**Kick-off: panel-mounted peristaltic pump module**

A firm that rents out laboratory instruments needs a motor-driven peristaltic pump module for them. Units pass from hirer to hirer, run whole shifts and get knocked in transit. Liquid from one hire must never reach the next. Plan for 300 modules a year.

What it must do:
- Move at least 0.7 litres of water a minute, in either direction, against up to 1.5 bar, eight hours a day.
- Run on the instrument's 24 V DC supply at 22 W continuous. The instrument reverses the polarity and limits the current to 1.2 A.
- Report its speed on a 5 V signal, with at least 1,000 pulses per pump turn.
- Let the liquid touch only parts that are replaced between hires. Staff must open the pump head without tools and change those parts from the front, with the module in its panel, within ten minutes.
- Stay below 55 dB(A) at 1 m.
- Work at 10 to 35 °C, and survive a leak in the head and a 10 g knock while mounted.

What it must fit:
- A vertical panel with a 102 mm round opening. The module sits against the panel's rear face. Four M3 screws hold it, at these positions from the opening's centre, right and up positive, seen from the front: (-61.5, 75.5), (-9, 75.5), (43.5, -73) and (-61.5, -73) mm.
- Room: 130 mm behind the panel's rear face, 55 mm in front of it, 155 mm wide and 175 mm high, leads excluded.
- Mass: 2 kg at most.
- Hoses of 4.8 mm bore, a three-pole power plug of 5.08 mm pitch, and a three-way signal plug of 2.54 mm pitch.

The instrument's case guards everything behind the panel. Processes and suppliers are open.

## Design

The hoses fix the tube's bore at 4.8 mm, so I start there. On a 72 mm circle the bore sweeps π/4 × 4.8² × π × 72 = 4.1 ml a turn. The rollers' dents take part of that away, and I estimate 3.4 ml. At 250 rpm that is 0.85 l/min, which leaves something for slip under pressure.

The pressure itself asks little: 1.5 bar × 3.4 ml / 2π = 0.08 N m. Squeezing the tube asks more. For both together I estimate 0.26 N m in steady running and 0.49 N m while a roller climbs on to the track, with about 100 N on each roller. These figures need a test, but they size the drive.

**Keeping the tube closed**

Two rollers would leave a single closure holding the pressure for most of each turn. I take three, 120 degrees apart. The track wraps 221 degrees and runs out at each end on a straight 10 mm ramp. A roller still touches the tube shut 11.7 degrees down a ramp, so closure spans 244 degrees against the 240 that two roller pitches need. With nominal walls, at least two rollers therefore always close the tube, and one comes off as another goes on. At that moment these two close it only lightly, and the middle one holds the pressure.

The track radius is 40 mm, the roller circle 29 and the roller radius 8.4. That leaves a gap of 2.6 mm for two 1.6 mm walls, a squeeze of 19%. The tube is a thermoplastic elastomer rated at 2 bar. Only the tube and two stainless connectors are wetted, and both are replaceable.

The rollers are acetal on ball bearings, between two aluminium flanges that run 1 mm from the track and keep the flattened tube in place. The drum around them is turned from aluminium bar and anodised. Its 98.5 mm diameter clears the panel opening by 1.75 mm all round. The tube's ends leave through slits that open to the front, so a new tube goes in while the rotor is turned. A clear cover sits on a stud and two thumbscrews.

**Twelve times the torque**

A 40 mm brushed motor gives 0.045 N m at 3,200 rpm, or 15 W, for 24 V × 0.9 A = 21.6 W. Driving the rotor directly would take about eleven times that torque. At the same torque per kilogram the motor would weigh 11 × 0.42 = 4.6 kg, against 2 kg for everything. A planetary gearhead would fit, but it puts the rollers' torque pulses on metal teeth, and I have a noise limit. So I choose toothed belts.

A single stage of 12.8 : 1 from a 16-tooth pinion needs a 205-tooth wheel, 130 mm across. At 80 mm centres only 3.7 pinion teeth would be in mesh. Two stages do better: 20 to 64 teeth, then 16 to 64, with 2 mm pitch and both belts 200 mm long. The pinion then has 6.6 teeth in mesh. At 90% efficiency the pump shaft gets 0.045 × 12.8 × 0.9 = 0.52 N m rated, and 0.69 N m at the current limit.

The first belt is 6 mm wide, and the motor can move 1 mm in its slots to tension it. The second is 12 mm wide. An idler or a sliding bearing there would add parts to the most heavily loaded stage, so I bore its centres fixed at 58.08 mm, 0.1 mm over nominal, and buy belts matched in length within 0.1 mm. I estimate 35 N a run, and 18 N with the loosest belt. Peak pull is 0.69 / 0.0204 = 34 N, which needs 17 N a run. That is a thin margin.

**A frame that holds two bores in line**

A folded channel would put the bearing bores on either side of two bends. Instead I mill two flat plates, 4 and 5 mm thick, with both bearing seats of each plate bored in one set-up. Three turned spacers with spigots hold them 36 mm apart. At 300 a year, milling, turning and laser cutting suit, since they need no dies or moulds. Pulleys are sawn from toothed aluminium bar. A 2.5 mm laser-cut plate carries the panel's hole pattern.

The output shaft runs in two 6000 bearings. Two rollers at 120 degrees add up to 100 N, 23 mm ahead of the front bearing's centre. With 43.5 mm between bearings, the front one carries 100 × 66.5 / 43.5 = 153 N plus some belt load, which is small against its rating of about 4.6 kN. The 10 mm journal sees 2.3 N m, or 23 MPa. The front bearing also locates the shaft endwise and centres the drum. The countershaft runs in a 626 and a 625, and a strip behind the rear plate keeps both rear bearings in.

**Counting turns**

A sensor on the pump shaft would need 1,000 marks. On the motor shaft, 100 slots give 100 × 12.8 = 1,280 pulses per pump turn. The disc runs through a slotted optical switch on a small board, which stands on a side plate between the frame plates. Full speed gives 5.3 kHz. The sensor cable is tied to a spacer, clear of the belts, and leaves through a 16 mm hole in the rear plate. The motor leads leave its cap as a twisted pair.

**Assembly and service**

The bearing strip, the spacers and the motor go on the rear plate first. The countershaft, first belt and motor pulley follow as a set. The motor is drawn back and locked while a driver still reaches its screws. The output shaft then slides in with its belt passing over the pinion's free end, and the front plate closes the frame. Pressing in the front bearings draws that belt taut. Then come the mounting plate, side plate, drum, rotor, tube and cover.

A tube change needs only the front. A new output belt means pulling the front bearings, which I accept as the price of fixed centres.

**Check against the memo**

- Flow of 0.7 l/min at 1.5 bar: to be tested. The estimate is 0.85 in free flow, either way.
- Eight-hour duty: to be tested. The 0.49 N m on the ramp is close to the rated 0.52, and brush and tube life are unproven.
- Supply: met, 21.6 W for the motor at rated load plus 0.15 W for the sensor, or 21.75 W of 22. Steady running takes less.
- Pulses: 1,280 against 1,000, met by count. The sensor's switching at 5.3 kHz is to be tested on the first article. Its 5 V level isn't shown: the board still needs its transistor stage and Schmitt buffer drawn.
- Wetted parts: met in normal running, by the tube and connectors alone. A leak also wets the drum and rotor, and how to clean or replace them between hires has to be worked out. Opening without tools: met, by two thumbscrews. The ten-minute change: to be tested. New hose ties are needed each time.
- Noise: to be tested.
- Temperature: missed at the cold end. At 10 °C the plates and pulleys shorten the output belt's path by 200 × 23e-6 × 10 = 0.046 mm. The belt's glass cord shrinks by about 0.01 mm, and at 35 N for 0.2 mm the difference costs 6 N a run. The loosest belt then holds 12 N at best. The 0.49 N m on the ramp needs all of that, and the current limit needs 17 N. At 35 °C the belt tightens by about 9 N a run instead. The tightest belt then pulls about 62 N a run and bends the countershaft's 5 mm journal to about 80 MPa; its fatigue life at the knurl has to be worked out. How warm the motor gets is to be tested. The output belt needs the idler I left out to save parts, locked once each belt is set to 35 N a run, and centres bored short enough for the shortest belt to start slack. Every belt then keeps about 29 N at 10 °C and pulls about 44 N at 35 °C.
- Leak in the head: to be tested. A splash ring guards the front bearing.
- 10 g knock: to be tested. 1.55 kg gives 152 N. Straight back, that pulls about 76 N on each pair of screws, upper and lower. Up or down, it acts about 25 mm behind the panel and pulls 26 N on one pair.
- Room: met, with 116 mm of 130 behind the panel, 49.7 of 55 in front, 139.4 of 155 wide over the hose connector and 158.5 of 175 high.
- Mass: about 1.55 kg by estimate, to be weighed.
- Panel, hoses and plugs: met, with the four holes at the positions given, barbs for a 4.8 mm bore, and three-way plugs of 5.08 and 2.54 mm pitch. The module enters the panel with its tube and cover off.

Two weak spots remain. The pump has no relief: against a closed outlet, the 0.51 N m left at the current limit could raise about 9 bar in a 2 bar tube, so the instrument must watch the pressure. The pump also needs a relief valve for each direction between its two hoses, opening above 1.5 bar and passing the full flow below 2. Both valves are wetted, so they add to the ten-minute change. The rollers' pulses may open them early, so the flow at 1.5 bar must be tested with them fitted. And nothing stops the rotor when the cover comes off, so the instrument must be switched off first. A switch worked by the cover must break the motor's supply, leaving the rotor to be turned by hand; its place and sealing have to be worked out.

The model that follows has none of these three changes yet, and I won't release it until all three are in and the sensor board's missing stages are drawn.

design.py (build123d, millimetres) builds the pieces and their assembly, and ends with product, the parts list, where each made piece names the folder of its shop programs. Its other words: bodies: what moves as one, the first standing still; joins: how the copies of a body hold; joints: a tree, each at 0 in the pose drawn; couples: gears, screws, belts and cables; cables: drawn only; order: each copy with the way it comes from, and how far; show: about six seconds of the product at work; stands: false if it is held, hung or bolted down; mounted: what a wall, door or bench holds; part_of: the larger machine; yearly: how many are made in a year; spec: the ratings, loads, sizes and flows of such a product; drives: what moves each axis. Part 1 of 2:

FILE: design.py
"""Belt-driven peristaltic pump module: a 24 V motor, two toothed belts (12.8 : 1) and a three-roller head.

x runs along the shafts from the back of the motor plate to the cover. Pairs are (y, z) from the pump axis.
"""
import math

from build123d import *


# ---- Stack along the shafts
AXIS_Z = 78  # pump axis above the mounting plate's lower edge
MOTOR_PLATE_T, BAY, BEARING_PLATE_T, MOUNT_T, DRUM_H, COVER_T = 4, 36, 5, 2.5, 36, 2
X_BEARING_PLATE = MOTOR_PLATE_T + BAY
X_MOUNT = X_BEARING_PLATE + BEARING_PLATE_T
X_DRUM = X_MOUNT + MOUNT_T
X_COVER = X_DRUM + DRUM_H
LEAD_IN = 0.3  # chamfer on bores, spigots and shaft ends

# ---- Threads: pitch, clearance hole, countersink for an ISO 7046 head
PITCH = {2.5: 0.45, 3: 0.5, 4: 0.7}
CLEAR = {2.5: 2.7, 3: 3.2, 4: 4.3}
SINK = {3: 6.3, 4: 8.4}
SUNK = 0.25  # heads that a plate covers lie below the face

# ---- Belts and pulleys, 2 mm round tooth (GT2)
BELT_PITCH, BELT_TEETH = 2, 100
BELT_BACK, BELT_LAND = 0.376, 0.254  # from the pitch line, outward and inward
BELT_TOOTH = [(0.216, 0.706), (0.481, 0.471), (0.68, 0)]  # half a tooth: along the belt, depth
GROOVE_DEPTH, GROOVE_R, GROOVE_MOUTH = 0.76, 0.555, 1.3
MOTOR_TEETH, PINION_TEETH, WHEEL_TEETH = 20, 16, 64  # counts
BELT_STRETCH = {MOTOR_TEETH: 0, PINION_TEETH: 0.2}  # by the bored centres: about 35 N a run on the output belt, 18 at the least
BELT1_W, X_FACE1, FACE1 = 6, 8, 7.2  # belt width, start and width of the pulleys' teeth
BELT2_W, X_FACE2, FACE2 = 12, 24, 13.4
FLANGE_D, FLANGE_T, FLANGE_SEAT_D, FLANGE_PLAY = 43, 1, 37, 0.2
LIP_W, LIP_H, STAKE_W, STAKE_DEPTH = 0.6, 0.5, 1, 0.63  # the staked lip, and the tool's groove beside it
RECESS_D, RECESS_DEPTH = 31, 2.5
WHEEL_HUB_D, WHEEL_HUB_L, WHEEL_SCREW_Z = 18, 6, 11.7  # hub of the countershaft pulley
SET_SCREW_ANGLES = (0, 90)
RATIO1, RATIO2 = WHEEL_TEETH / MOTOR_TEETH, WHEEL_TEETH / PINION_TEETH


def polar(radius, degrees, centre=(0, 0)):
    return (centre[0] + radius * math.cos(math.radians(degrees)), centre[1] + radius * math.sin(math.radians(degrees)))


def pitch_radius(teeth):
    return teeth * BELT_PITCH / (2 * math.pi)


def tip_radius(teeth):
    return pitch_radius(teeth) - BELT_LAND


def belt_span(small):
    """Centre distance, slant of the runs (radians) and unstretched length of one run, from a small pulley to a large one."""
    r1, r2, centres = pitch_radius(small), pitch_radius(WHEEL_TEETH), 50
    for _ in range(30):
        slant = math.asin((r1 - r2) / centres)
        run = (BELT_PITCH * BELT_TEETH - r1 * (math.pi + 2 * slant) - r2 * (math.pi - 2 * slant)) / 2
        centres = (run + BELT_STRETCH[small] / 2) / math.cos(slant)
    return centres, slant, run


def mesh_angles(small, heading):
    """How far the small and the large pulley are turned for their grooves to take the belt's teeth."""
    _, slant, run = belt_span(small)
    top = heading + 90 - math.degrees(slant)
    return (top + 180 / small) % (360 / small), (top - (0.5 - run / BELT_PITCH) * 360 / WHEEL_TEETH) % (360 / WHEEL_TEETH)


# ---- The three shafts; the output belt runs at fixed centres and is bought to a close length
BELT2_HEADING, BELT1_HEADING = 71, -72.5  # countershaft to pump, motor to countershaft
PUMP = (0, 0)
COUNTER = polar(-belt_span(PINION_TEETH)[0], BELT2_HEADING)
MOTOR = polar(-belt_span(MOTOR_TEETH)[0], BELT1_HEADING, COUNTER)
MOTOR_TURN, COUNTER_TURN = mesh_angles(MOTOR_TEETH, BELT1_HEADING)
PINION_TURN, PUMP_TURN = mesh_angles(PINION_TEETH, BELT2_HEADING)

# ---- Bearings: bore, outside, width, inner ring's outside
B6000, B626 = (10, 26, 8, 15.1), (6, 19, 6, 10.2)
B625, B686 = (5, 16, 5, 8.5), (6, 13, 5, 8.2)  # in front of the pinion; two in each roller
JOURNAL_PRESS = 0.005  # k5; the outer rings slide in H7 seats
BEARING_PROUD = 2  # the rear bearings stand out of the motor plate's back
END_FLOAT = 0.3  # between the rear bearings and the retainer, which bears no steady load
SHOULDER_D, SHOULDER_T, SHOULDER_PLAY = 22, 1.5, 0.2  # the front 6000 holds its shaft both ways, between full shoulders of bearing plate and drum
SHIM_625 = (10, 15.9, 0.5)  # bore, outside, thickness: DIN 988, keeps the inner ring off the mounting plate
SHIELD_D, SHIELD_RIM_D, SHIELD_GROOVE = 0.78, 0.84, 0.8  # shares of a bearing's outside; depth of the shield's rolled rim
X_FRONT_6000 = X_BEARING_PLATE + SHOULDER_T
X_FRONT_625 = X_MOUNT - SHIM_625[2] - B625[2]

# ---- Frame
MOTOR_PLATE_Y, MOTOR_PLATE_Z = (-71, 15.5), (-66, 29)
CABLE_HOLE, CABLE_HOLE_D = (-56, -47), 16
SPACERS, SPACER_D = [(10.5, -61), (-16, 24), (-48.5, -35)], 8
SPIGOT_D, SPIGOT_L, SPIGOT_PLAY, SOCKET_DEPTH = 6, 1, 0.04, 1.2  # spacers and roller axles locate in sockets
SPACER_THREAD_L = 8
TENSION_TRAVEL = 1  # of the motor in its slots
BEARING_PLATE_OUTLINE = [  # y, z, corner radius
    (-71.5, 51.5, 0), (-71.5, -66, 0), (-54, -66, 5), (-54, -75, 0),  # this notch, for a host screw
    (23, -75, 0), (23, -60.5, 7), (45.5, -60.5, 0), (52.5, -49.5, 0), (52.5, 33.5, 0), (32.5, 51.5, 0)]
TOOLING_HOLE, TOOLING_HOLE_D = (36.5, -39), 6.5
MOUNT_OUTLINE = [(-74.5, 80.5, 2), (-74.5, -AXIS_Z, 2), (55, -AXIS_Z, 2), (55, 31.5, 6), (0, 80.5, 6)]
MOUNT_SCREWS = [(-41.5, 38.5), (41.5, 38.5), (40, -46.5), (-41.5, -46.5)]
HOST_HOLES, HOST_HOLE_D = [(-61.5, 75.5), (-9, 75.5), (43.5, -73), (-61.5, -73)], 3.5  # for the host's M3 screws
MOUNT_BORE_D = 27
RETAINER_W, RETAINER_T, RETAINER_PLAY, RETAINER_RECESS = 19, 4, 0.1, BEARING_PROUD + END_FLOAT
RETAINER_HOLLOWS = (14.5, 22)  # diameters that clear the shields, small and large bearing
RETAINER_END, RETAINER_STEP = 6.5, 4  # its end from the pump axis; its foot from the countershaft
RETAINER_L = belt_span(PINION_TEETH)[0]
RETAINER_HOLES = [(12, 0), (RETAINER_L - 15.5, 0)]
RETAINER_SCREWS = [polar(u, BELT2_HEADING, COUNTER) for u, _ in RETAINER_HOLES]
SIDE_T, SIDE_W, SIDE_CENTRE, SIDE_PITCH, SIDE_THREAD_L = 4.5, 30, (-66.75, -11.5), 13, 6
SIDE_L = BAY - 0.2  # slides sideways into the closed frame
SIDE_SCREWS = [(SIDE_CENTRE[0], SIDE_CENTRE[1] + way * SIDE_PITCH / 2) for way in (-1, 1)]

# ---- Motor: 40 mm frame; its face has a 12.7 pilot and M3 on a 25.4 circle
MOTOR_D, CAN_L, CAP_L, CAN_WALL, END_WALL = 40, 55.5, 11.5, 2.5, 5
MOTOR_PILOT_D, MOTOR_PILOT_H, CAP_BOSS_H, CAP_BORE_D = 12.7, 2, 1.5, 6.5
MOTOR_CIRCLE_R, CAP_HOLE_D, TIE_R, TIE_HEAD_D, TIE_L = 12.7, 3.5, 15.3, 7, 64
MOTOR_HOLES = [polar(MOTOR_CIRCLE_R, 45 + 90 * k) for k in range(4)]
MOTOR_SCREWS = [(MOTOR[0] + y, MOTOR[1] + z) for y, z in MOTOR_HOLES]
TIE_HOLES = [(0, TIE_R), (0, -TIE_R)]
MOTOR_SHAFT_D, MOTOR_SHAFT_L, MOTOR_FLAT, MOTOR_FLAT_L = 4, 27, 0.4, 8
CORE_D, CORE_L, CORE_Z, CORE_SLOTS, AIR_GAP = 25.6, 32, -45, 7, 0.4
CORE_TOOTH_W, CORE_YOKE_D, CORE_SLOT_D = 3, 10, 21.5
MAGNET_L, MAGNET_ARC, WINDING_D, WINDING_HEAD, COMMUTATOR_D, COMMUTATOR_L = 38, 135, 22, 6, 10, 9.5
BRUSH_W, BRUSH_L, BRUSH_Z = 3, 5, -58.5
MOTOR_NM, MOTOR_PEAK_NM, MOTOR_RPM, BELT_EFFICIENCY = 0.045, 0.06, 3200, 0.9  # peak: at the host's current limit

# ---- Speed pick-up
NECK_D, NECK_PRESS, NECK_PLAY, NECK_SCREW, NECK_SCREW_X = 10, 0.03, 0.05, 2.5, 24.3  # the motor pulley's neck
CARRIER_D, CARRIER_RIM, CARRIER_STEP_D = 17, 4, 14
X_DISC, DISC_D, DISC_T = 21, 33, 0.3
CARRIER_L = X_DISC - X_FACE1 - FACE1
DISC_SLOTS, SLOT_W, SLOT_L, SLOT_R = 100, 0.4, 3.2, 13.8
OPTO_L, OPTO_W, OPTO_H, OPTO_BASE, OPTO_TOWERS, OPTO_GAP, OPTO_PITCH, OPTO_HOLE_D = 24.7, 6.4, 11, 3, 12, 3.2, 19, 3.3
OPTO_PINS = [(-3.8, 1.27), (-3.8, -1.27), (3.8, -1.27), (3.8, 1.27)]  # anode, cathode, collector, emitter: anticlockwise from above
X_OPTO = X_DISC + DISC_T / 2
BOARD_X, BOARD_Y, BOARD_T, BOARD_CORNER = (-16, 13.5), (-6, 26), 1.6, 1  # from the optical switch; its y points down
BOARD_HOLES = [(-OPTO_PITCH / 2, 0), (OPTO_PITCH / 2, 0)]
BOARD_SPACER_D, BOARD_SPACER_L = 6, 5
PIN_D, PIN_HOLE_D, PIN_L = 0.5, 0.8, 3
SOCKET_AT, SOCKET_PITCH, SOCKET_SIZE = (7, 19.5), 2, (7.9, 7.6, 4.8)  # three-way side-entry header
SOCKET_PINS = [(SOCKET_AT[0] + k * SOCKET_PITCH, SOCKET_AT[1]) for k in (-1, 0, 1)]
SOCKET_BACK, SOCKET_WALL, BOARD_PLUG_L, BOARD_PLUG_GRIP = 1.35, 0.6, 7, 0.06
SIDE_HOLES = [(X_OPTO + u - MOTOR_PLATE_T, SIDE_CENTRE[1] - MOTOR[1]) for u, _ in BOARD_HOLES]

# ---- Shafts
OUTPUT_D, COUNTER_D, SHAFT_FLAT, FLAT_L = 12, 8, 0.5, 6  # the countershaft's body and the flats
ROTOR_SEAT_D, END_THREAD_L = 9.97, 12
KEY_W, KEY_L, KEY_SEAT, KEY_WAY, X_KEY = 3, 16, 1.8, 1.4, 67  # DIN 6885 key
PINION_BORE, KNURL_D, KNURL_L = 5.03, 5.12, 6  # the pinion passes the ground journal, centres on it and bites on a straight knurl
PINION_L, PINION_NOSE_D = X_FRONT_625 - X_FACE2, 7.5
PINION_CONE = tip_radius(PINION_TEETH) - PINION_NOSE_D / 2  # leads the belt on to the teeth

# ---- Pump head
DRUM_D, DRUM_EDGE = 98.5, 0.4
TRACK_D, DRUM_FLOOR, DRUM_BORE_D = 80, 6.5, 15
DRUM_SEAT_DEPTH = X_FRONT_6000 + B6000[2] + SHOULDER_PLAY - X_DRUM
DRUM_RELIEF_DEPTH = DRUM_SEAT_DEPTH + 1  # clears the shield and the inner ring
DRUM_SCREWS = [polar(18.5, 45 + 90 * k) for k in range(4)]  # driven from inside the drum
RIM_R, RIM_THREAD_L, THUMB_ANGLES, THUMB_TURNS = 45.5, 10, (106, 196), (88, 5)
STUD_ANGLE = 330  # a headed stud holds the cover's far side
RIM_HOLES = [polar(RIM_R, a) for a in (*THUMB_ANGLES, STUD_ANGLE)]
STUD_HEAD, STUD_SHOULDER, STUD_THREAD_L = (8.5, 2.4), (5.5, 2.6), 6  # DIN 923 M4 x 2.5
COVER_NOTCHES = [(THUMB_ANGLES[0], 4.5), (THUMB_ANGLES[1], 4.5), (STUD_ANGLE, 5.8)]  # angle, width
KNOB_L, KNOB_T, KNOB_H, KNOB_END_H, KNOB_EDGE, COLLAR_D, COLLAR_H, THUMB_L = 17, 9, 11, 8.5, 1.5, 7.5, 0.7, 10
ROLLER_D, ROLLER_R, ROLLER_L, ROLLER_BORE, ROLLER_PRESS, ROLLER_END_PLAY = 16.8, 29, 15, 11, 0.06, 0.1  # 2.6 to the track
AXLE_D, AXLE_PLAY, RELIEF_D, RELIEF_DEPTH = 8, 0.02, 17.5, 0.5  # the flanges bear on the inner rings only
ROLLER_ANGLES = (90, 210, 330)
ROLLERS = [polar(ROLLER_R, a) for a in ROLLER_ANGLES]
ROTOR_D, GUIDE_EDGE = 78, 1  # the flanges run 1 from the track and keep the flattened tube on the rollers; their inner edges are round
ROTOR_T, ROTOR_HUB_D, ROTOR_L, FRONT_T = 5, 20, 22, 5
HUB_PLAY, SCALLOP_D, SCALLOP_R, SCALLOP_EDGE = 0.04, 36, 42, 4  # the scallops let the tube in
SCALLOPS = [polar(SCALLOP_R, a + 60) for a in ROLLER_ANGLES]
SPLASH_D, SPLASH_T, SPLASH_SLEEVE_D, SPLASH_L = 24, 1, 14, 6.5
X_SPLASH = X_FRONT_6000 + B6000[2]
X_ROTOR = X_SPLASH + SPLASH_L
X_ROLLERS = X_ROTOR + ROTOR_T
X_SHAFT_END = X_ROTOR + ROTOR_L - 0.5
TUBE_D, TUBE_BORE, STOP_D, STOP_L = 8, 4.8, 12, 3  # 4.8 x 1.6 pump tube with two stops
PORT_ANGLES, PORT_LIP, PORT_CORNER, PORT_SLIT = (312, 228), 2.75, 3.25, 5  # the flattened tube passes a slit into a round seat
TAIL_NECK, TAIL_BEND_R, TAIL_BEND, TAIL_END, SHORT_TAIL = 6, 16, 20, 13.5, 14  # one tail curves out to the plate's edge
BARB_D, BARB_STEM_D, BARB_BORE, BARB_L, BARB_CONE, BARB_COLLAR = 5.6, 4.9, 3.8, 10, 4, (8, 2)
X_TUBE = X_ROLLERS + ROLLER_L / 2
TUBE_R = (TRACK_D - TUBE_D) / 2
RAMP_L = 10  # the track runs out on straight tangents; its wrap of 221 degrees lets one roller run down as another climbs
BEND_R = ((DRUM_D / 2) ** 2 - TUBE_R ** 2 - RAMP_L ** 2) / (2 * TUBE_R)  # the tube leaves square to the drum
LEAD_OUT = math.degrees(math.atan(BEND_R / (DRUM_D / 2)) + math.atan(RAMP_L / (TUBE_R + BEND_R)))  # from a port to the track's end
TAIL_CENTRE = polar(TAIL_BEND_R, PORT_ANGLES[0] + 90, polar(DRUM_D / 2 + TAIL_NECK, PORT_ANGLES[0]))
TAIL_HEADINGS = (PORT_ANGLES[0] + TAIL_BEND, PORT_ANGLES[1])
TAIL_ENDS = (polar(TAIL_END, TAIL_HEADINGS[0], polar(TAIL_BEND_R, TAIL_HEADINGS[0] - 90, TAIL_CENTRE)), polar(DRUM_D / 2 + SHORT_TAIL, PORT_ANGLES[1]))
PORT_DEPTH = X_COVER - X_ROLLERS

# ---- The shafts' steps, and their set screws
JOURNAL_6000, JOURNAL_626, JOURNAL_625 = [sizes[0] + JOURNAL_PRESS for sizes in (B6000, B626, B625)]
OUTPUT_STEPS = [(JOURNAL_6000, B6000[2] - BEARING_PROUD), (OUTPUT_D - 0.02, X_FRONT_6000), (JOURNAL_6000, X_SPLASH), (ROTOR_SEAT_D, X_SHAFT_END)]  # diameter, up to x
COUNTER_STEPS = [(JOURNAL_626, B626[2] - BEARING_PROUD), (COUNTER_D - 0.02, X_FACE2), (KNURL_D, X_FACE2 + KNURL_L), (JOURNAL_625, X_FRONT_625 + B625[2])]
X_OUTPUT_SCREWS, X_COUNTER_SCREWS = X_FACE2 + FACE2 / 2, X_FACE1 + WHEEL_SCREW_Z

# ---- Leads and plugs
POLE_PITCH, PLUG_H, PLUG_BODY_L, PLUG_NOSE_L, PLUG_NOSE_H, PLUG_WIRE_Y, PLUG_WIRE_DEPTH = 5.08, 15, 8, 8.5, 5.4, 9, 5
TOWER_D, TOWER_BORE, TOWER_H, TOWER_WEB, LATCH_BLEND = 4.8, 3.6, 3, 2, 3
TERMINAL_HEAD, TERMINAL_SLOT = (3, 1), 0.6  # the slotted screws in the towers
SIGNAL_PITCH, SIGNAL_PLUG_L, SIGNAL_RIB = 2.54, 15, (3, 0.7, 0.8)  # a polarising rib at each side of the nose
LEAD_D, TWIST, CABLE_D, CORE_WIRE_D = 1.7, 20, 4, 1.1
LEAD_ANGLES = (177, 183)  # where the leads leave the motor's cap
SLEEVE_D, SLEEVE_L, BAY_SLEEVE_L = 4.6, 18, 7
TIE_W, TIE_T, TIE_HEAD = 2.5, 1, (5, 3.6, 4.7)  # nylon cable ties
HOSE_TIE_D, HOSE_TIE_BACK = 7.4, 3  # squeezes the tube's wall by a fifth on each barb's stem
X_CABLE_TIE, CABLE_TIE_ANGLE = 12.5, 232  # holds the sensor cable to the nearest spacer, its head away from the belt
CABLE_RUN = polar((SPACER_D + SLEEVE_D) / 2, CABLE_TIE_ANGLE, SPACERS[2])
TAPE_W, TAPE_T, TAPE_LOOP, TAPE_TAIL = 8, 0.2, (17, 12), 14

ON_BASE = (Align.CENTER, Align.CENTER, Align.MIN)
ON_TOP = (Align.CENTER, Align.CENTER, Align.MAX)


# ================================================================ Sketches and features that pieces share
def outline(corners):
    with BuildSketch() as sketch:
        Polygon(*[c[:2] for c in corners], align=None)
        for y, z, radius in corners:
            if radius:
                fillet(sketch.vertices().sort_by_distance((y, z, 0))[0], radius)
    return sketch.sketch


def half_section(points):
    """(radius, z) points as a face to revolve about z."""
    with BuildSketch(Plane.XZ) as sketch:
        Polygon(*points, align=None)
    return sketch.sketch


def rims(part, d, z):
    """The round edges of diameter d at height z."""
    return [e for e in part.edges().filter_by(GeomType.CIRCLE) if abs(2 * e.radius - d) < 1e-3 and abs(e.arc_center.Z - z) < 1e-3]


def underside(points):
    """Places for holes that are drilled upward from z = 0."""
    return [Location((u, v, 0), (180, 0, 0)) for u, v in points]


def topside(points, z):
    return [(u, v, z) for u, v in points]


def radial(radius, angle, z):
    """A place on a round face, its z pointing outward."""
    return Location((0, 0, z), (0, 0, angle)) * Location((radius, 0, 0), (0, 90, 0))


def groove_points(teeth):
    """One pulley groove on +x: mouth, start of the round bottom, bottom, and the same mirrored."""
    tip = tip_radius(teeth)
    mouth = (math.sqrt(tip ** 2 - (GROOVE_MOUTH / 2) ** 2), -GROOVE_MOUTH / 2)
    flank = polar(GROOVE_R, -110, (tip - GROOVE_DEPTH + GROOVE_R, 0))
    return [mouth, flank, (tip - GROOVE_DEPTH, 0), (flank[0], -flank[1]), (mouth[0], -mouth[1])]


def pulley_stock(teeth):
    """The section of toothed aluminium bar."""
    a, b, c, d, e = groove_points(teeth)
    with BuildSketch() as groove:
        with BuildLine():
            ThreePointArc(b, c, d)
            Polyline(d, e, (e[0] + 1, e[1]), (a[0] + 1, a[1]), a, b)
        make_face()
    with BuildSketch() as section:
        Circle(tip_radius(teeth))
        with PolarLocations(0, teeth):
            add(groove.sketch, mode=Mode.SUBTRACT)
    return section.sketch


def cross_recess(size):
    """The cross of a screw head whose top is z = 0."""
    with BuildPart() as recess:
        Cone(0.2 * size, 0.55 * size, 0.6 * size, align=ON_TOP)
        with BuildSketch():
            Rectangle(2 * size, 0.28 * size)
            Rectangle(0.28 * size, 2 * size)
        extrude(amount=-size, mode=Mode.INTERSECT)
    return recess.part


# ================================================================ Frame
def make_motor_plate():
    with BuildPart() as plate:
        with BuildSketch():
            with Locations((MOTOR_PLATE_Y[0], MOTOR_PLATE_Z[0])):
                Rectangle(MOTOR_PLATE_Y[1] - MOTOR_PLATE_Y[0], MOTOR_PLATE_Z[1] - MOTOR_PLATE_Z[0], align=Align.MIN)
            for centre, d in ((PUMP, B6000[1]), (COUNTER, B626[1]), (CABLE_HOLE, CABLE_HOLE_D)):
                with Locations(centre):
                    Circle(d / 2, mode=Mode.SUBTRACT)
            for centres, width in (([MOTOR], MOTOR_PILOT_D + 0.1), (MOTOR_SCREWS, CLEAR[3] + 0.2)):  # tensioning slots
                with Locations(*centres):
                    SlotCenterToCenter(TENSION_TRAVEL, width, rotation=BELT1_HEADING, mode=Mode.SUBTRACT)
        extrude(amount=MOTOR_PLATE_T)
        with Locations(*underside(SPACERS + SIDE_SCREWS)):
            CounterSinkHole(CLEAR[3] / 2, SINK[3] / 2, counter_sink_angle=90)
        with Locations(*underside(RETAINER_SCREWS)):
            Hole(3 / 2)
        with Locations(*topside(SPACERS, MOTOR_PLATE_T)):
            Hole(SPIGOT_D / 2, SOCKET_DEPTH)
        chamfer(rims(plate, CABLE_HOLE_D, 0), LEAD_IN)
        chamfer([e for d in (B6000[1], B626[1], CABLE_HOLE_D, SPIGOT_D) for e in rims(plate, d, MOTOR_PLATE_T)], LEAD_IN)
    return plate.part


def make_bearing_plate():
    with BuildPart() as plate:
        extrude(outline(BEARING_PLATE_OUTLINE), amount=BEARING_PLATE_T)
        for centres, d in (([PUMP], SHOULDER_D), ([COUNTER], B625[1]), ([TOOLING_HOLE], TOOLING_HOLE_D), (MOUNT_SCREWS, 3), (DRUM_SCREWS, 4)):
            with Locations(*centres):
                Hole(d / 2)
        with Locations((*PUMP, BEARING_PLATE_T)):
            Hole(B6000[1] / 2, BEARING_PLATE_T - SHOULDER_T)
        with Locations(*topside(SPACERS, BEARING_PLATE_T)):
            CounterSinkHole(CLEAR[3] / 2, SINK[3] / 2 + SUNK, counter_sink_angle=90)
        with Locations(*underside(SPACERS)):
            Hole(SPIGOT_D / 2, SOCKET_DEPTH)
        chamfer(rims(plate, B6000[1], BEARING_PLATE_T) + rims(plate, B625[1], BEARING_PLATE_T) + rims(plate, SPIGOT_D, 0), LEAD_IN)
    return plate.part


def make_mounting_plate():
    with BuildPart() as plate:
        extrude(outline(MOUNT_OUTLINE), amount=MOUNT_T)
        for centres, d in (([PUMP], MOUNT_BORE_D), (HOST_HOLES, HOST_HOLE_D), (DRUM_SCREWS, CLEAR[4])):
            with Locations(*centres):
                Hole(d / 2)
        with Locations(*topside(MOUNT_SCREWS, MOUNT_T)):
            CounterSinkHole(CLEAR[3] / 2, SINK[3] / 2, counter_sink_angle=90)
    return plate.part


def make_spacer():
    spigot = SPIGOT_D - SPIGOT_PLAY
    with BuildPart() as spacer:
        Cylinder(SPACER_D / 2, BAY, align=ON_BASE)
        with Locations((0, 0, BAY / 2)):
            Cylinder(spigot / 2, BAY + 2 * SPIGOT_L)
        chamfer(rims(spacer, spigot, -SPIGOT_L) + rims(spacer, spigot, BAY + SPIGOT_L), LEAD_IN)
        with Locations((0, 0, -SPIGOT_L), (0, 0, BAY + SPIGOT_L)):
            Hole(3 / 2, SPACER_THREAD_L)
    return spacer.part


def make_side_plate():
    with BuildPart() as plate:
        Box(SIDE_L, SIDE_W, SIDE_T, align=(Align.MIN, Align.CENTER, Align.CENTER))
        with Locations(*SIDE_HOLES):
            Hole(2.5 / 2)
        with Locations(*[Location((0, way * SIDE_PITCH / 2, 0), (0, -90, 0)) for way in (-1, 1)]):
            Hole(3 / 2, SIDE_THREAD_L)
    return plate.part


def make_retainer():
    """Laps over the outer rings of both rear bearings; z = 0 is its outer face, x runs from the countershaft to the pump axis."""
    with BuildPart() as strip:
        with BuildSketch():
            Rectangle(RETAINER_L - RETAINER_END, RETAINER_W, align=(Align.MIN, Align.CENTER))
            for u, d in zip((0, RETAINER_L), RETAINER_HOLLOWS):
                with Locations((u, 0)):
                    Circle(d / 2, mode=Mode.SUBTRACT)
        extrude(amount=RETAINER_T)
        with BuildSketch(Plane.XY.offset(RETAINER_T)):  # steps for the rings
            Rectangle(2 * RETAINER_STEP, 2 * RETAINER_W)
            for u, d in ((0, B626[1]), (RETAINER_L, B6000[1])):
                with Locations((u, 0)):
                    Circle(d / 2 + RETAINER_PLAY)
        extrude(amount=-RETAINER_RECESS, mode=Mode.SUBTRACT)
        with Locations(*underside(RETAINER_HOLES)):
            CounterSinkHole(CLEAR[3] / 2, SINK[3] / 2, counter_sink_angle=90)
    return strip.part


# ================================================================ Drive
def stepped_shaft(steps, body_d, flat_z):
    with BuildPart() as shaft:
        start = -BEARING_PROUD
        for d, end in steps:
            with Locations((0, 0, start)):
                Cylinder(d / 2, end - start, align=ON_BASE)
            start = end
        chamfer(rims(shaft, steps[0][0], -BEARING_PROUD) + rims(shaft, *steps[-1]), LEAD_IN)
        with Locations(*[radial(body_d / 2 - SHAFT_FLAT, a, flat_z) for a in SET_SCREW_ANGLES]):
            Box(FLAT_L, body_d, 2 * SHAFT_FLAT, align=ON_BASE, mode=Mode.SUBTRACT)
    return shaft.part


def make_output_shaft():
    with BuildPart() as shaft:
        add(stepped_shaft(OUTPUT_STEPS, OUTPUT_D, X_OUTPUT_SCREWS))
        with BuildSketch(Plane(radial(B6000[0] / 2 - KEY_SEAT, 0, X_KEY))):
            SlotOverall(KEY_L, KEY_W)
        extrude(amount=KEY_W, mode=Mode.SUBTRACT)
        with Locations((0, 0, X_SHAFT_END)):
            Hole(4 / 2, END_THREAD_L)
    return shaft.part


def make_countershaft():
    return stepped_shaft(COUNTER_STEPS, COUNTER_D, X_COUNTER_SCREWS)


def large_pulley(face, bore, hub_l, screw, screw_z, staked):
    """64 teeth from z = 0 to face, with a seat for a flange at each end."""
    seat, boss = FLANGE_SEAT_D / 2, FLANGE_T + LIP_H
    with BuildPart() as pulley:
        extrude(pulley_stock(WHEEL_TEETH), amount=face)
        with Locations((0, 0, face / 2)):
            Cylinder(seat, face + 2 * boss)
        if hub_l:
            Cylinder(WHEEL_HUB_D / 2, face + boss + hub_l, align=ON_BASE)
        with Locations((0, 0, -boss)):
            Cylinder(RECESS_D / 2, RECESS_DEPTH, align=ON_BASE, mode=Mode.SUBTRACT)
        Hole(bore / 2)
        chamfer(rims(pulley, bore, RECESS_DEPTH - boss) + rims(pulley, bore, face + boss + hub_l), LEAD_IN)
        with Locations(*[radial(0, a, screw_z) for a in SET_SCREW_ANGLES]):
            Cylinder(screw / 2, FLANGE_D / 2, align=ON_BASE, mode=Mode.SUBTRACT)
        for end, way in ((-boss, -1), (face + boss, 1)) if staked else ():
            groove = seat - LIP_H
            revolve(half_section([(seat, end), (seat + LIP_W, end), (seat + LIP_W, end - way * LIP_H), (seat, end - way * LIP_H)]), Axis.Z)
            revolve(half_section([(groove, end), (groove - STAKE_W, end), (groove - STAKE_W / 2, end - way * STAKE_DEPTH)]), Axis.Z, mode=Mode.SUBTRACT)
    return pulley.part


def make_output_pulley(staked=True):
    return large_pulley(FACE2, OUTPUT_D, 0, 4, FACE2 / 2, staked)


def make_countershaft_pulley(staked=True):
    return large_pulley(FACE1, COUNTER_D, WHEEL_HUB_L, 3, WHEEL_SCREW_Z, staked)


def make_pulley_flange():
    with BuildPart() as flange:
        Cylinder(FLANGE_D / 2, FLANGE_T, align=ON_BASE)
        Hole((FLANGE_SEAT_D + FLANGE_PLAY) / 2)
    return flange.part


def make_pinion():
    """The second belt's small pulley, pressed on to the countershaft's knurl; its nose is the front bearing's shoulder"""
    nose, tip = PINION_NOSE_D / 2, tip_radius(PINION_TEETH)
    with BuildPart() as pinion:
        extrude(pulley_stock(PINION_TEETH), amount=PINION_L)
        revolve(half_section([(nose, PINION_L), (nose, FACE2 + PINION_CONE), (tip + 1, FACE2 - 1), (tip + 1, PINION_L)]), Axis.Z, mode=Mode.SUBTRACT)
        Hole(PINION_BORE / 2)
        chamfer(rims(pinion, PINION_BORE, 0), LEAD_IN)
    return pinion.part


def make_motor_pulley():
    length = MOTOR_SHAFT_L - X_FACE1
    with BuildPart() as pulley:
        extrude(pulley_stock(MOTOR_TEETH), amount=FACE1)
        Cylinder((NECK_D + NECK_PRESS) / 2, X_DISC - X_FACE1, align=ON_BASE)
        Cylinder((NECK_D - NECK_PLAY) / 2, length, align=ON_BASE)
        Hole(MOTOR_SHAFT_D / 2)
        chamfer(rims(pulley, NECK_D - NECK_PLAY, length) + rims(pulley, MOTOR_SHAFT_D, 0), LEAD_IN)
        with Locations(radial(0, 0, NECK_SCREW_X - X_FACE1)):
            Cylinder(NECK_SCREW / 2, NECK_D, align=ON_BASE, mode=Mode.SUBTRACT)
    return pulley.part


def make_disc_carrier():
    with BuildPart() as carrier:
        Cylinder(CARRIER_D / 2, CARRIER_RIM, align=ON_BASE)
        Cylinder(CARRIER_STEP_D / 2, CARRIER_L, align=ON_BASE)
        Hole(NECK_D / 2)
        chamfer(rims(carrier, NECK_D, 0) + rims(carrier, CARRIER_D, 0), LEAD_IN)
    return carrier.part


def make_encoder_disc():
    with BuildPart() as disc:
        with BuildSketch():
            Circle(DISC_D / 2)
            Circle((NECK_D + 2 * NECK_PLAY) / 2, mode=Mode.SUBTRACT)
            with PolarLocations(SLOT_R, DISC_SLOTS):
                SlotOverall(SLOT_L, SLOT_W, mode=Mode.SUBTRACT)
        extrude(amount=DISC_T)
    return disc.part


def make_sensor_board():
    with BuildPart() as board:
        with BuildSketch():
            with Locations((BOARD_X[0], BOARD_Y[0])):
                RectangleRounded(BOARD_X[1] - BOARD_X[0], BOARD_Y[1] - BOARD_Y[0], BOARD_CORNER, align=Align.MIN)
            with Locations(*BOARD_HOLES):
                Circle(CLEAR[2.5] / 2, mode=Mode.SUBTRACT)
            with Locations(*OPTO_PINS, *SOCKET_PINS):
                Circle(PIN_HOLE_D / 2, mode=Mode.SUBTRACT)
        extrude(amount=BOARD_T)
    return board.part


# ================================================================ Pump head
def port_pocket(angle, way):
    """The room in the drum's wall where the tube runs down the ramp and curves off to its port; way is the side on which the track lies."""
    inside, lip, flank = TRACK_D / 2 - 2 * PORT_CORNER, DRUM_D / 2 - PORT_LIP, -TUBE_D / 2 - 0.5
    leave = polar(TRACK_D / 2, LEAD_OUT)
    foot = polar(RAMP_L, LEAD_OUT - 90, leave)
    with BuildSketch() as pocket:
        Polygon((inside, flank), (lip, flank), (lip, foot[1]), foot, leave, polar(inside, LEAD_OUT), align=None)
        with Locations((DRUM_D / 2, BEND_R)):
            Circle(BEND_R - TUBE_D / 2, mode=Mode.SUBTRACT)
        fillet(pocket.vertices().group_by(Axis.X)[-1], PORT_CORNER)
    return Rot(0, 0, angle) * (pocket.sketch if way > 0 else mirror(pocket.sketch, Plane.XZ))


def make_drum():
    pockets = [port_pocket(angle, way) for angle, way in zip(PORT_ANGLES, (1, -1))]
    with BuildPart() as drum:
        Cylinder(DRUM_D / 2, DRUM_H, align=ON_BASE)
        with Locations((0, 0, DRUM_H)):
            Hole(TRACK_D / 2, DRUM_H - DRUM_FLOOR)
        Hole(B6000[1] / 2, DRUM_SEAT_DEPTH)  # centres on the 6000 bearing
        Hole(SHOULDER_D / 2, DRUM_RELIEF_DEPTH)
        Hole(DRUM_BORE_D / 2)
        chamfer(rims(drum, DRUM_D, 0) + rims(drum, DRUM_D, DRUM_H) + rims(drum, TRACK_D, DRUM_H) + rims(drum, B6000[1], 0), DRUM_EDGE)
        with Locations(*topside(DRUM_SCREWS, DRUM_FLOOR)):
            CounterSinkHole(CLEAR[4] / 2, SINK[4] / 2, counter_sink_angle=90)
        with Locations(*topside(RIM_HOLES, DRUM_H)):
            Hole(4 / 2, RIM_THREAD_L)
        with BuildSketch(Plane.XY.offset(DRUM_H)):
            add(pockets)
        extrude(amount=PORT_DEPTH, dir=(0, 0, -1), mode=Mode.SUBTRACT)
        with Locations(*[radial(DRUM_D / 2, a, X_TUBE - X_DRUM) for a in PORT_ANGLES]):
            Hole(TUBE_D / 2, 2 * PORT_CORNER)
            Box(DRUM_H, PORT_SLIT, 2 * PORT_CORNER, align=(Align.MAX, Align.CENTER, Align.MAX), mode=Mode.SUBTRACT)
    return drum.part


def make_cover():
    with BuildPart() as cover:
        with BuildSketch():
            Circle(DRUM_D / 2)
            for angle, width in COVER_NOTCHES:
                SlotCenterPoint(polar(DRUM_D / 2, angle), polar(RIM_R, angle), width, mode=Mode.SUBTRACT)
        extrude(amount=COVER_T)
    return cover.part


def roller_reliefs(z):
    """A ring round each axle's boss, in which the roller's end runs free."""
    with BuildSketch(Plane.XY.offset(z)) as rings:
        with Locations(*ROLLERS):
            Circle(RELIEF_D / 2)
            Circle(AXLE_D / 2, mode=Mode.SUBTRACT)
    return rings.sketch


def make_rotor():
    """Hub and rear flange"""
    hub = ROTOR_HUB_D - HUB_PLAY
    with BuildPart() as rotor:
        Cylinder(ROTOR_D / 2, ROTOR_T, align=ON_BASE)
        Cylinder(hub / 2, ROTOR_L, align=ON_BASE)
        Hole(B6000[0] / 2)
        with Locations(*topside(ROLLERS, ROTOR_T)):
            CounterBoreHole(3 / 2, SPIGOT_D / 2, SOCKET_DEPTH)
        fillet(rims(rotor, ROTOR_D, ROTOR_T), GUIDE_EDGE)
        chamfer(rims(rotor, ROTOR_D, 0) + rims(rotor, hub, ROTOR_L) + rims(rotor, B6000[0], 0) + rims(rotor, SPIGOT_D, ROTOR_T), LEAD_IN)
        extrude(roller_reliefs(ROTOR_T), amount=-RELIEF_DEPTH, mode=Mode.SUBTRACT)
        Box(B6000[0] / 2 + KEY_WAY, KEY_W, ROTOR_L, align=(Align.MIN, Align.CENTER, Align.MIN), mode=Mode.SUBTRACT)
    return rotor.part


def make_rotor_flange():
    """The front flange, piloted on the hub"""
    with BuildPart() as flange:
        with BuildSketch():
            Circle(ROTOR_D / 2)
            with Locations(*SCALLOPS):
                Circle(SCALLOP_D / 2, mode=Mode.SUBTRACT)
            fillet([v for v in vertices() if min(math.dist((v.X, v.Y), c) for c in SCALLOPS) < SCALLOP_D / 2 + 0.01 and math.hypot(v.X, v.Y) > ROTOR_D / 2 - 0.01], SCALLOP_EDGE)
            Circle(ROTOR_HUB_D / 2, mode=Mode.SUBTRACT)
        extrude(amount=FRONT_T)
        fillet(flange.faces().sort_by(Axis.Z)[0].outer_wire().edges(), GUIDE_EDGE)
        with Locations(*topside(ROLLERS, FRONT_T)):
            CounterSinkHole(CLEAR[3] / 2, SINK[3] / 2, counter_sink_angle=90)
        with Locations(*underside(ROLLERS)):
            Hole(SPIGOT_D / 2, SOCKET_DEPTH)
        chamfer(rims(flange, ROTOR_HUB_D, 0) + rims(flange, SPIGOT_D, 0), LEAD_IN)
        extrude(roller_reliefs(0), amount=RELIEF_DEPTH, mode=Mode.SUBTRACT)
    return flange.part


def make_roller():
    """Acetal, its web captive between the outer rings of two ball bearings"""
    seat = B686[1] - ROLLER_PRESS
    with BuildPart() as roller:
        Cylinder(ROLLER_D / 2, ROLLER_L, align=ON_BASE)
        Hole(ROLLER_BORE / 2)
        with Locations((0, 0, 0), (0, 0, ROLLER_L)):
            Hole(seat / 2, B686[2] + ROLLER_END_PLAY)
        chamfer([e for d in (ROLLER_D, seat) for z in (0, ROLLER_L) for e in rims(roller, d, z)], LEAD_IN)
    return roller.part


def make_roller_axle():
    """A stainless tube; its screw clamps both inner rings against the collar"""
    journal = B686[0] - AXLE_PLAY
    with BuildPart() as axle:
        with Locations((0, 0, ROLLER_L / 2)):
            Cylinder(AXLE_D / 2, ROLLER_L - 2 * B686[2])
            Cylinder(journal / 2, ROLLER_L + 2 * SPIGOT_L)
        chamfer(rims(axle, journal, -SPIGOT_L) + rims(axle, journal, ROLLER_L + SPIGOT_L), LEAD_IN)
        Hole(CLEAR[3] / 2)
    return axle.part


def make_splash_ring():
    """Spaces the rotor from the front bearing and throws off what a burst tube spills"""
    with BuildPart() as ring:
        Cylinder(SPLASH_SLEEVE_D / 2, SPLASH_L, align=ON_BASE)
        with Locations((0, 0, SPLASH_L)):
            Cylinder(SPLASH_D / 2, SPLASH_T, align=ON_TOP)
        Hole(B6000[0] / 2)
        chamfer(rims(ring, B6000[0], 0) + rims(ring, SPLASH_SLEEVE_D, 0), LEAD_IN)
    return ring.part


# ================================================================ Bought: motor
def make_motor_can():
    with BuildPart() as can:
        Cylinder(MOTOR_D / 2, CAN_L, align=ON_TOP)
        chamfer(rims(can, MOTOR_D, -CAN_L), LEAD_IN)
        Cylinder(MOTOR_PILOT_D / 2, MOTOR_PILOT_H, align=ON_BASE)
        with Locations((0, 0, -END_WALL)):
            Cylinder(MOTOR_D / 2 - CAN_WALL, CAN_L, align=ON_TOP, mode=Mode.SUBTRACT)
        Hole(MOTOR_SHAFT_D / 2 + 0.02)
        with Locations(*MOTOR_HOLES, *TIE_HOLES):
            Hole(3 / 2)
    return can.part


def make_motor_cap():
    """z = 0 is its back."""
    with BuildPart() as cap:
        Cylinder(MOTOR_D / 2, CAP_L, align=ON_BASE)
        fillet(rims(cap, MOTOR_D, 0), 0.6)
        Cylinder(MOTOR_PILOT_D / 2, CAP_BOSS_H, align=ON_TOP)
        chamfer(rims(cap, MOTOR_PILOT_D, -CAP_BOSS_H), LEAD_IN)
        with Locations((0, 0, END_WALL)):
            Cylinder(MOTOR_D / 2 - CAN_WALL, CAP_L, align=ON_BASE, mode=Mode.SUBTRACT)
        Hole(MOTOR_SHAFT_D / 2 + 0.02)
        Cylinder(CAP_BORE_D / 2, CAP_BOSS_H, align=ON_TOP, mode=Mode.SUBTRACT)
        with Locations(*underside(MOTOR_HOLES)):  # for an optional encoder
            CounterSinkHole(CAP_HOLE_D / 2, CAP_HOLE_D / 2 + LEAD_IN, counter_sink_angle=90)
        with Locations(*underside(TIE_HOLES)):
            CounterSinkHole(CLEAR[3] / 2, TIE_HEAD_D / 2, counter_sink_angle=90)
        with Locations(*[radial(MOTOR_D / 2, a, CAP_L - 1.5) for a in LEAD_ANGLES]):
            Hole(LEAD_D / 2 + 0.1, 2 * CAN_WALL)
    return cap.part


def make_motor_magnet():
    with BuildPart() as magnet:
        Cylinder(MOTOR_D / 2 - CAN_WALL, MAGNET_L, arc_size=MAGNET_ARC, align=None)
        Hole(CORE_D / 2 + AIR_GAP)
    return magnet.part


def make_motor_brush():
    with BuildPart() as brush:
        Box(MOTOR_D / 2, BRUSH_W, BRUSH_L, align=(Align.MIN, Align.CENTER, Align.CENTER))
        Cylinder(MOTOR_D / 2 - CAN_WALL, BRUSH_L, mode=Mode.INTERSECT)
        Hole(COMMUTATOR_D / 2 + 0.02)
    return brush.part


def core_slots():
    with BuildSketch() as slots:
        Circle(CORE_SLOT_D / 2)
        Circle(CORE_YOKE_D / 2, mode=Mode.SUBTRACT)
        with PolarLocations(0, CORE_SLOTS, start_angle=180 / CORE_SLOTS):  # teeth with parallel sides
            Rectangle(CORE_D / 2, CORE_TOOTH_W, align=(Align.MIN, Align.CENTER), mode=Mode.SUBTRACT)
    return slots.sketch


def make_motor_armature():
    back = -CAN_L - CAP_L - CAP_BOSS_H
    with BuildPart() as armature:
        with BuildSketch(Plane.XY.offset(CORE_Z)):
            Circle(CORE_D / 2)
            add(core_slots(), mode=Mode.SUBTRACT)
            with PolarLocations(CORE_D / 2, CORE_SLOTS):
                Rectangle(0.3 * CORE_D, 1.6, mode=Mode.SUBTRACT)
        extrude(amount=CORE_L)
        with Locations((0, 0, back)):
            Cylinder(MOTOR_SHAFT_D / 2 - 0.005, MOTOR_SHAFT_L - back, align=ON_BASE)
        chamfer(rims(armature, MOTOR_SHAFT_D - 0.01, back) + rims(armature, MOTOR_SHAFT_D - 0.01, MOTOR_SHAFT_L), LEAD_IN)
        with Locations(radial(MOTOR_SHAFT_D / 2 - MOTOR_FLAT, 0, MOTOR_SHAFT_L)):
            Box(2 * MOTOR_FLAT_L, MOTOR_SHAFT_D, 1, align=ON_BASE, mode=Mode.SUBTRACT)
    return armature.part


def make_motor_winding():
    """Coils and commutator."""
    with BuildPart() as winding:
        with Locations((0, 0, CORE_Z - WINDING_HEAD), (0, 0, CORE_Z + CORE_L)):
            Cylinder(WINDING_D / 2, WINDING_HEAD, align=ON_BASE)
        fillet(rims(winding, WINDING_D, CORE_Z - WINDING_HEAD) + rims(winding, WINDING_D, CORE_Z + CORE_L + WINDING_HEAD), WINDING_HEAD / 2)
        extrude(Pos(0, 0, CORE_Z) * core_slots(), amount=CORE_L)
        with Locations((0, 0, CORE_Z - WINDING_HEAD)):
            Cylinder(COMMUTATOR_D / 2, COMMUTATOR_L + 0.5, align=ON_TOP)
        Hole(MOTOR_SHAFT_D / 2 - 0.005)
    return winding.part


# ================================================================ Bought: belts, bearings, tube
def belt_point(small, s, h):
    """The point s along the loop, clockwise from the top of the small pulley, and h outside the pitch line."""
    centres, slant, run = belt_span(small)
    r1, r2, top = pitch_radius(small), pitch_radius(WHEEL_TEETH), 90 - math.degrees(slant)
    wrap, drawn = r2 * math.radians(2 * top), centres * math.cos(slant) / run
    if s < run:
        return polar(s * drawn, top - 90, polar(r1 + h, top))
    if s < run + wrap:
        return polar(r2 + h, top - math.degrees((s - run) / r2), (centres, 0))
    if s < 2 * run + wrap:
        return polar((s - run - wrap) * drawn, -top - 90, polar(r2 + h, -top, (centres, 0)))
    return polar(r1 + h, -top - math.degrees((s - 2 * run - wrap) / r1))


def make_belt(small, width):
    centres, slant, _ = belt_span(small)
    r1, r2, top = pitch_radius(small) + BELT_BACK, pitch_radius(WHEEL_TEETH) + BELT_BACK, 90 - math.degrees(slant)
    tooth = [(-u, depth) for u, depth in BELT_TOOTH[::-1]] + BELT_TOOTH
    inside = [belt_point(small, (k + 0.5) * BELT_PITCH + u, -BELT_LAND - depth) for k in range(BELT_TEETH) for u, depth in tooth]
    with BuildPart() as belt:
        with BuildLine() as back:
            Line(polar(r1, top), polar(r2, top, (centres, 0)))
            ThreePointArc(polar(r2, top, (centres, 0)), (centres + r2, 0), polar(r2, -top, (centres, 0)))
            Line(polar(r2, -top, (centres, 0)), polar(r1, -top))
            ThreePointArc(polar(r1, -top), (-r1, 0), polar(r1, top))
        extrude(Face(back.wire(), [Wire.make_polygon(inside)]), amount=width, dir=(0, 0, 1))
    return belt.part


def make_inner_ring(bore, outside, width, ring):
    with BuildPart() as inner:
        Cylinder(ring / 2, width, align=ON_BASE)
        Hole(bore / 2)
        chamfer(rims(inner, bore, 0) + rims(inner, bore, width), LEAD_IN)
    return inner.part


def make_outer_ring(bore, outside, width, ring):
    with BuildPart() as outer:
        Cylinder(outside / 2, width, align=ON_BASE)
        Hole(ring / 2 + 0.05)
        with Locations((0, 0, 0), (0, 0, width)):
            Hole(SHIELD_RIM_D * outside / 2, LEAD_IN)
        for z in (0, width):
            with BuildSketch(Plane.XY.offset(z)):
                Circle(SHIELD_RIM_D * outside / 2)
                Circle(SHIELD_D * outside / 2, mode=Mode.SUBTRACT)
            extrude(amount=SHIELD_GROOVE, both=True, mode=Mode.SUBTRACT)
        chamfer(rims(outer, outside, 0) + rims(outer, outside, width), LEAD_IN)
    return outer.part


def make_pump_tube():
    first, last = PORT_ANGLES
    with BuildPart() as tube:
        with BuildLine() as path:
            track = ThreePointArc(polar(TUBE_R, first + LEAD_OUT), polar(TUBE_R, 90), polar(TUBE_R, last - LEAD_OUT))
            ramp_in = Line(track @ 0 - (track % 0) * RAMP_L, track @ 0)
            ramp_out = Line(track @ 1, track @ 1 + (track % 1) * RAMP_L)
            tail = Line(TAIL_ENDS[0], polar(-TAIL_END, TAIL_HEADINGS[0], TAIL_ENDS[0]))
            neck = Line(polar(DRUM_D / 2 + TAIL_NECK, first), polar(DRUM_D / 2, first))
            TangentArc(tail @ 1, neck @ 0, tangent=tail % 1)
            TangentArc(neck @ 1, ramp_in @ 0, tangent=neck % 1)
            TangentArc(ramp_out @ 1, polar(DRUM_D / 2, last), tangent=ramp_out % 1)
            Line(polar(DRUM_D / 2, last), TAIL_ENDS[1])
        with BuildSketch(Plane(tail @ 0, z_dir=tail % 0)):
            Circle(TUBE_D / 2)
            Circle(TUBE_BORE / 2, mode=Mode.SUBTRACT)
        sweep(path=path.wire())
        with BuildSketch(*[Plane(radial(DRUM_D / 2, a, 0)) for a in PORT_ANGLES]):
            Circle(STOP_D / 2)
            Circle((TUBE_D + TUBE_BORE) / 4, mode=Mode.SUBTRACT)
        extrude(amount=STOP_L)
    return tube.part

def make_hose_connector():
    """A barb at each end; z = 0 is the face of its collar that the pump tube meets."""
    collar, thick = BARB_COLLAR
    half = [(collar / 2, 0), (BARB_STEM_D / 2, 0), (BARB_STEM_D / 2, BARB_CONE - BARB_L), (BARB_D / 2, BARB_CONE - BARB_L), (TUBE_BORE / 2 - 0.1, -BARB_L), (BARB_BORE / 2, -BARB_L)]
    with BuildPart() as connector:
        revolve(half_section(half + [(r, thick - z) for r, z in half[::-1]]), Axis.Z)
    return connector.part


# ================================================================ Bought: fasteners
def make_countersunk_screw(d, length, head=None):
    head = head or SINK[d]
    with BuildPart() as screw:
        revolve(half_section([(0, 0), (head / 2 - 0.2, 0), (head / 2 - 0.2, -0.2), (d / 2, (d - head) / 2), (d / 2, LEAD_IN - length), (d / 2 - LEAD_IN, -length), (0, -length)]), Axis.Z)
        add(cross_recess(d), mode=Mode.SUBTRACT)
    return screw.part


def make_pan_screw(d, length, head, height):
    with BuildPart() as screw:
        Cylinder(head / 2, height, align=ON_BASE)
        fillet(rims(screw, head, height), 0.5 * height)
        Cylinder(d / 2, length, align=ON_TOP)
        chamfer(rims(screw, d, -length), LEAD_IN)
        with Locations((0, 0, height)):
            add(cross_recess(d), mode=Mode.SUBTRACT)
    return screw.part


def make_hex_screw(d, length, flats, height):
    """Its head takes a driver from the front and a spanner from the side."""
    with BuildPart() as screw:
        with BuildSketch():
            RegularPolygon(flats / 2, 6, major_radius=False)
        extrude(amount=height)
        revolve(half_section([(flats / 2, height), (flats, height), (flats, height - flats / 4)]), Axis.Z, mode=Mode.SUBTRACT)
        Cylinder(d / 2, length, align=ON_TOP)
        chamfer(rims(screw, d, -length), LEAD_IN)
        with Locations((0, 0, height)):
            add(cross_recess(d), mode=Mode.SUBTRACT)
    return screw.part


def make_set_screw(d, length):
    with BuildPart() as screw:
        Cylinder(d / 2, length, align=ON_TOP)
        chamfer(rims(screw, d, -length), LEAD_IN)
        with BuildSketch():
            RegularPolygon(d / 4, 6, major_radius=False)
        extrude(amount=-d / 2, mode=Mode.SUBTRACT)
    return screw.part


def make_ring(bore, outside, height):
    """A washer or a plain spacer."""
    with BuildPart() as ring:
        Cylinder(outside / 2, height, align=ON_BASE)
        Hole(bore / 2)
    return ring.part


def make_lock_washer():
    with BuildPart() as washer:
        add(make_ring(3.4, 6.2, 0.8))
        with Locations(Location((3.1, 0, 0.4), (30, 0, 0))):
            Box(3.1, 0.25, 3.2, mode=Mode.SUBTRACT)
    return washer.part


def make_key():
    with BuildPart() as key:
        with BuildSketch():
            SlotOverall(KEY_L, KEY_W)
        extrude(amount=KEY_W)
        chamfer(key.edges().group_by(Axis.Z)[0] + key.edges().group_by(Axis.Z)[-1], 0.2)
    return key.part


def make_thumbscrew():
    with BuildPart() as screw:
        Cylinder(COLLAR_D / 2, COLLAR_H, align=ON_BASE)
        Cylinder(4 / 2, THUMB_L, align=ON_TOP)
        chamfer(rims(screw, 4, -THUMB_L), LEAD_IN)
        Cylinder(4 / 2, KNOB_H / 2, align=ON_BASE)
        with Locations((0, 0, KNOB_H / 2)):  # the head is moulded over this lug
            Box(COLLAR_D, 4, KNOB_EDGE)
    return screw.part


def make_thumbscrew_head():
    half, top = KNOB_L / 2, COLLAR_H + KNOB_H
    with BuildPart() as head:
        with BuildSketch(Plane.XZ):
            with BuildLine():
                Polyline((half, COLLAR_H + KNOB_END_H), (half, COLLAR_H), (-half, COLLAR_H), (-half, COLLAR_H + KNOB_END_H))
                ThreePointArc((-half, COLLAR_H + KNOB_END_H), (0, top), (half, COLLAR_H + KNOB_END_H))
            make_face()
        extrude(amount=KNOB_T / 2, both=True)
        fillet(head.edges(), KNOB_EDGE)
        add(make_thumbscrew(), mode=Mode.SUBTRACT)
    return head.part


def make_cover_stud():
    with BuildPart() as stud:
        Cylinder(4 / 2, STUD_THREAD_L, align=ON_TOP)
        Cylinder(STUD_SHOULDER[0] / 2, STUD_SHOULDER[1], align=ON_BASE)
        with Locations((0, 0, STUD_SHOULDER[1])):
            Cylinder(STUD_HEAD[0] / 2, STUD_HEAD[1], align=ON_BASE)
        fillet(rims(stud, STUD_HEAD[0], STUD_SHOULDER[1] + STUD_HEAD[1]), 0.8)
        with Locations((0, 0, STUD_SHOULDER[1] + STUD_HEAD[1])):
            Box(STUD_HEAD[0], 1.2, STUD_HEAD[1], mode=Mode.SUBTRACT)
    return stud.part


# ================================================================ Bought: sensor, plugs and harness
def make_optical_switch():
    with BuildPart() as switch:
        with BuildSketch():
            SlotOverall(OPTO_L, OPTO_W)
            with Locations(*BOARD_HOLES):
                Circle(OPTO_HOLE_D / 2, mode=Mode.SUBTRACT)
        extrude(amount=OPTO_BASE)
        Box(OPTO_TOWERS, OPTO_W, OPTO_H, align=ON_BASE)
        fillet(switch.edges().group_by(Axis.Z)[-1].filter_by(Axis.Y), 1)
        with Locations((0, 0, OPTO_BASE)):
            Box(OPTO_GAP, OPTO_W, OPTO_H, align=ON_BASE, mode=Mode.SUBTRACT)
        with Locations(*OPTO_PINS):
            Cylinder(PIN_D / 2, PIN_L, align=ON_TOP)
    return switch.part


def plug_section(grip=0):
    """Across the board plug, with its key; it lies in the xz plane."""
    width, _, height = SOCKET_SIZE
    with BuildSketch(Plane.XZ) as section:
        with Locations((0, SOCKET_WALL)):
            Rectangle(width - 2 * SOCKET_WALL + grip, height - 2 * SOCKET_WALL, align=(Align.CENTER, Align.MIN))
            Rectangle(SOCKET_PITCH, height - SOCKET_WALL, align=(Align.CENTER, Align.MIN))
    return section.sketch


def make_board_socket():
    with BuildPart() as socket:
        with Locations((0, -SOCKET_BACK, 0)):
            Box(*SOCKET_SIZE, align=(Align.CENTER, Align.MIN, Align.MIN))
        extrude(Pos(0, SOCKET_BACK, 0) * plug_section(), amount=BOARD_PLUG_L, dir=(0, 1, 0), mode=Mode.SUBTRACT)
        with GridLocations(SOCKET_PITCH, 0, 3, 1):
            Cylinder(PIN_D / 2, PIN_L, align=ON_TOP)
    return socket.part


def make_board_plug():
    with BuildPart() as plug:
        extrude(Pos(0, SOCKET_BACK, 0) * plug_section(BOARD_PLUG_GRIP), amount=BOARD_PLUG_L, dir=(0, 1, 0))
    return plug.part


def make_power_plug():
    """Three screw terminals in a row along z; the wires enter at x = 0, the screws' towers point to -y."""
    poles = [k * POLE_PITCH for k in (-1, 0, 1)]
    with BuildPart() as plug:
        Box(PLUG_BODY_L, PLUG_H, 3 * POLE_PITCH, align=(Align.MIN, Align.MIN, Align.CENTER))
        with BuildSketch():  # the latch
            Polygon((PLUG_BODY_L, 0), (10, -0.5), (10.5, 3), (15.5, 4.4), (15.5, 5.6), (PLUG_BODY_L, 5.6), align=None)
            fillet(vertices().sort_by_distance((10.5, 3, 0))[0], LATCH_BLEND)
        extrude(amount=POLE_PITCH, both=True)
        with BuildSketch(Plane.YZ.offset(PLUG_BODY_L)):
            with Locations(*[(PLUG_WIRE_Y + 0.7, z) for z in poles]):
                RectangleRounded(PLUG_NOSE_H, POLE_PITCH - 0.6, 1)
        extrude(amount=PLUG_NOSE_L)
        with BuildSketch(Plane.YZ.offset(PLUG_BODY_L + PLUG_NOSE_L)):
            with Locations(*[(PLUG_WIRE_Y + 0.7, z) for z in poles]):
                Rectangle(1.6, 1.6)
        extrude(amount=-PLUG_WIRE_DEPTH, mode=Mode.SUBTRACT)
        with Locations((PLUG_BODY_L / 2, 0, 0)):  # webs between the towers
            Box(TOWER_WEB, TOWER_H, 2 * POLE_PITCH, align=(Align.CENTER, Align.MAX, Align.CENTER))
        with Locations(*[Location((PLUG_BODY_L / 2, 0, z), (90, 0, 0)) for z in poles]):
            Cylinder(TOWER_D / 2, TOWER_H, align=ON_BASE)
            Cylinder(TOWER_BORE / 2, TOWER_H, align=ON_BASE, mode=Mode.SUBTRACT)
            Cylinder(TERMINAL_HEAD[0] / 2, TERMINAL_HEAD[1], align=ON_BASE)
            Box(TERMINAL_HEAD[0], TERMINAL_SLOT, TERMINAL_HEAD[1], align=ON_BASE, mode=Mode.SUBTRACT)
        with Locations(*[(0, PLUG_WIRE_Y, z) for z in poles]):
            Box(2 * PLUG_WIRE_DEPTH, 5.5, POLE_PITCH - 1.2, mode=Mode.SUBTRACT)
    return plug.part


def make_signal_plug():
    with BuildPart() as plug:
        Box(SIGNAL_PLUG_L, 3 * SIGNAL_PITCH, SIGNAL_PITCH, align=(Align.MIN, Align.CENTER, Align.MIN))
        with BuildSketch(Plane.XZ):  # the latch
            Polygon((14, 2), (14, 3.4), (12, 4.6), (9.5, 4.2), (1, 5), (1, 4.3), (11, 3.2), (11, 2), align=None)
        extrude(amount=SIGNAL_PITCH / 2, both=True)
        with Locations(*[(SIGNAL_PLUG_L - 1, way * (3 * SIGNAL_PITCH - SIGNAL_RIB[1]) / 2, SIGNAL_PITCH) for way in (-1, 1)]):
            Box(*SIGNAL_RIB, align=(Align.MAX, Align.CENTER, Align.MIN))
        with Locations(*[Location((x, k * SIGNAL_PITCH, SIGNAL_PITCH / 2), (0, 90, 0)) for x in (0, SIGNAL_PLUG_L) for k in (-1, 0, 1)]):
            Hole(0.7, 3)
    return plug.part


def make_shrink_sleeve():
    outer, inner = SLEEVE_D / 2, CABLE_D / 2
    with BuildPart() as sleeve:
        revolve(half_section([(inner, 0), (outer, 0), (outer, 10), (outer - 0.5, 12), (outer - 0.5, SLEEVE_L), (inner - 0.5, SLEEVE_L), (inner - 0.5, 12), (inner, 10)]), Axis.Z)
    return sleeve.part


def make_cable_tie(d, cable=0):
    """Closed round diameter d, and round a cable that lies beside it on +x."""
    apart = (d + cable) / 2
    slant = math.degrees(math.acos((d - cable) / 2 / apart))
    with BuildPart() as tie:
        with Locations((0, -d / 2, 0)):
            Box(*TIE_HEAD, align=(Align.CENTER, Align.MAX, Align.CENTER))
        fillet(tie.edges().filter_by(Axis.Y), TIE_T)
        for wall, mode in ((TIE_T, Mode.ADD), (0, Mode.SUBTRACT)):
            with BuildSketch():
                Circle(d / 2 + wall)
                if cable:
                    with Locations((apart, 0)):
                        Circle(cable / 2 + wall)
                    Polygon(polar(d / 2 + wall, -slant), *[polar(cable / 2 + wall, a, (apart, 0)) for a in (-slant, slant)], polar(d / 2 + wall, slant), align=None)
            extrude(amount=TIE_W / 2, both=True, mode=mode)
    return tie.part
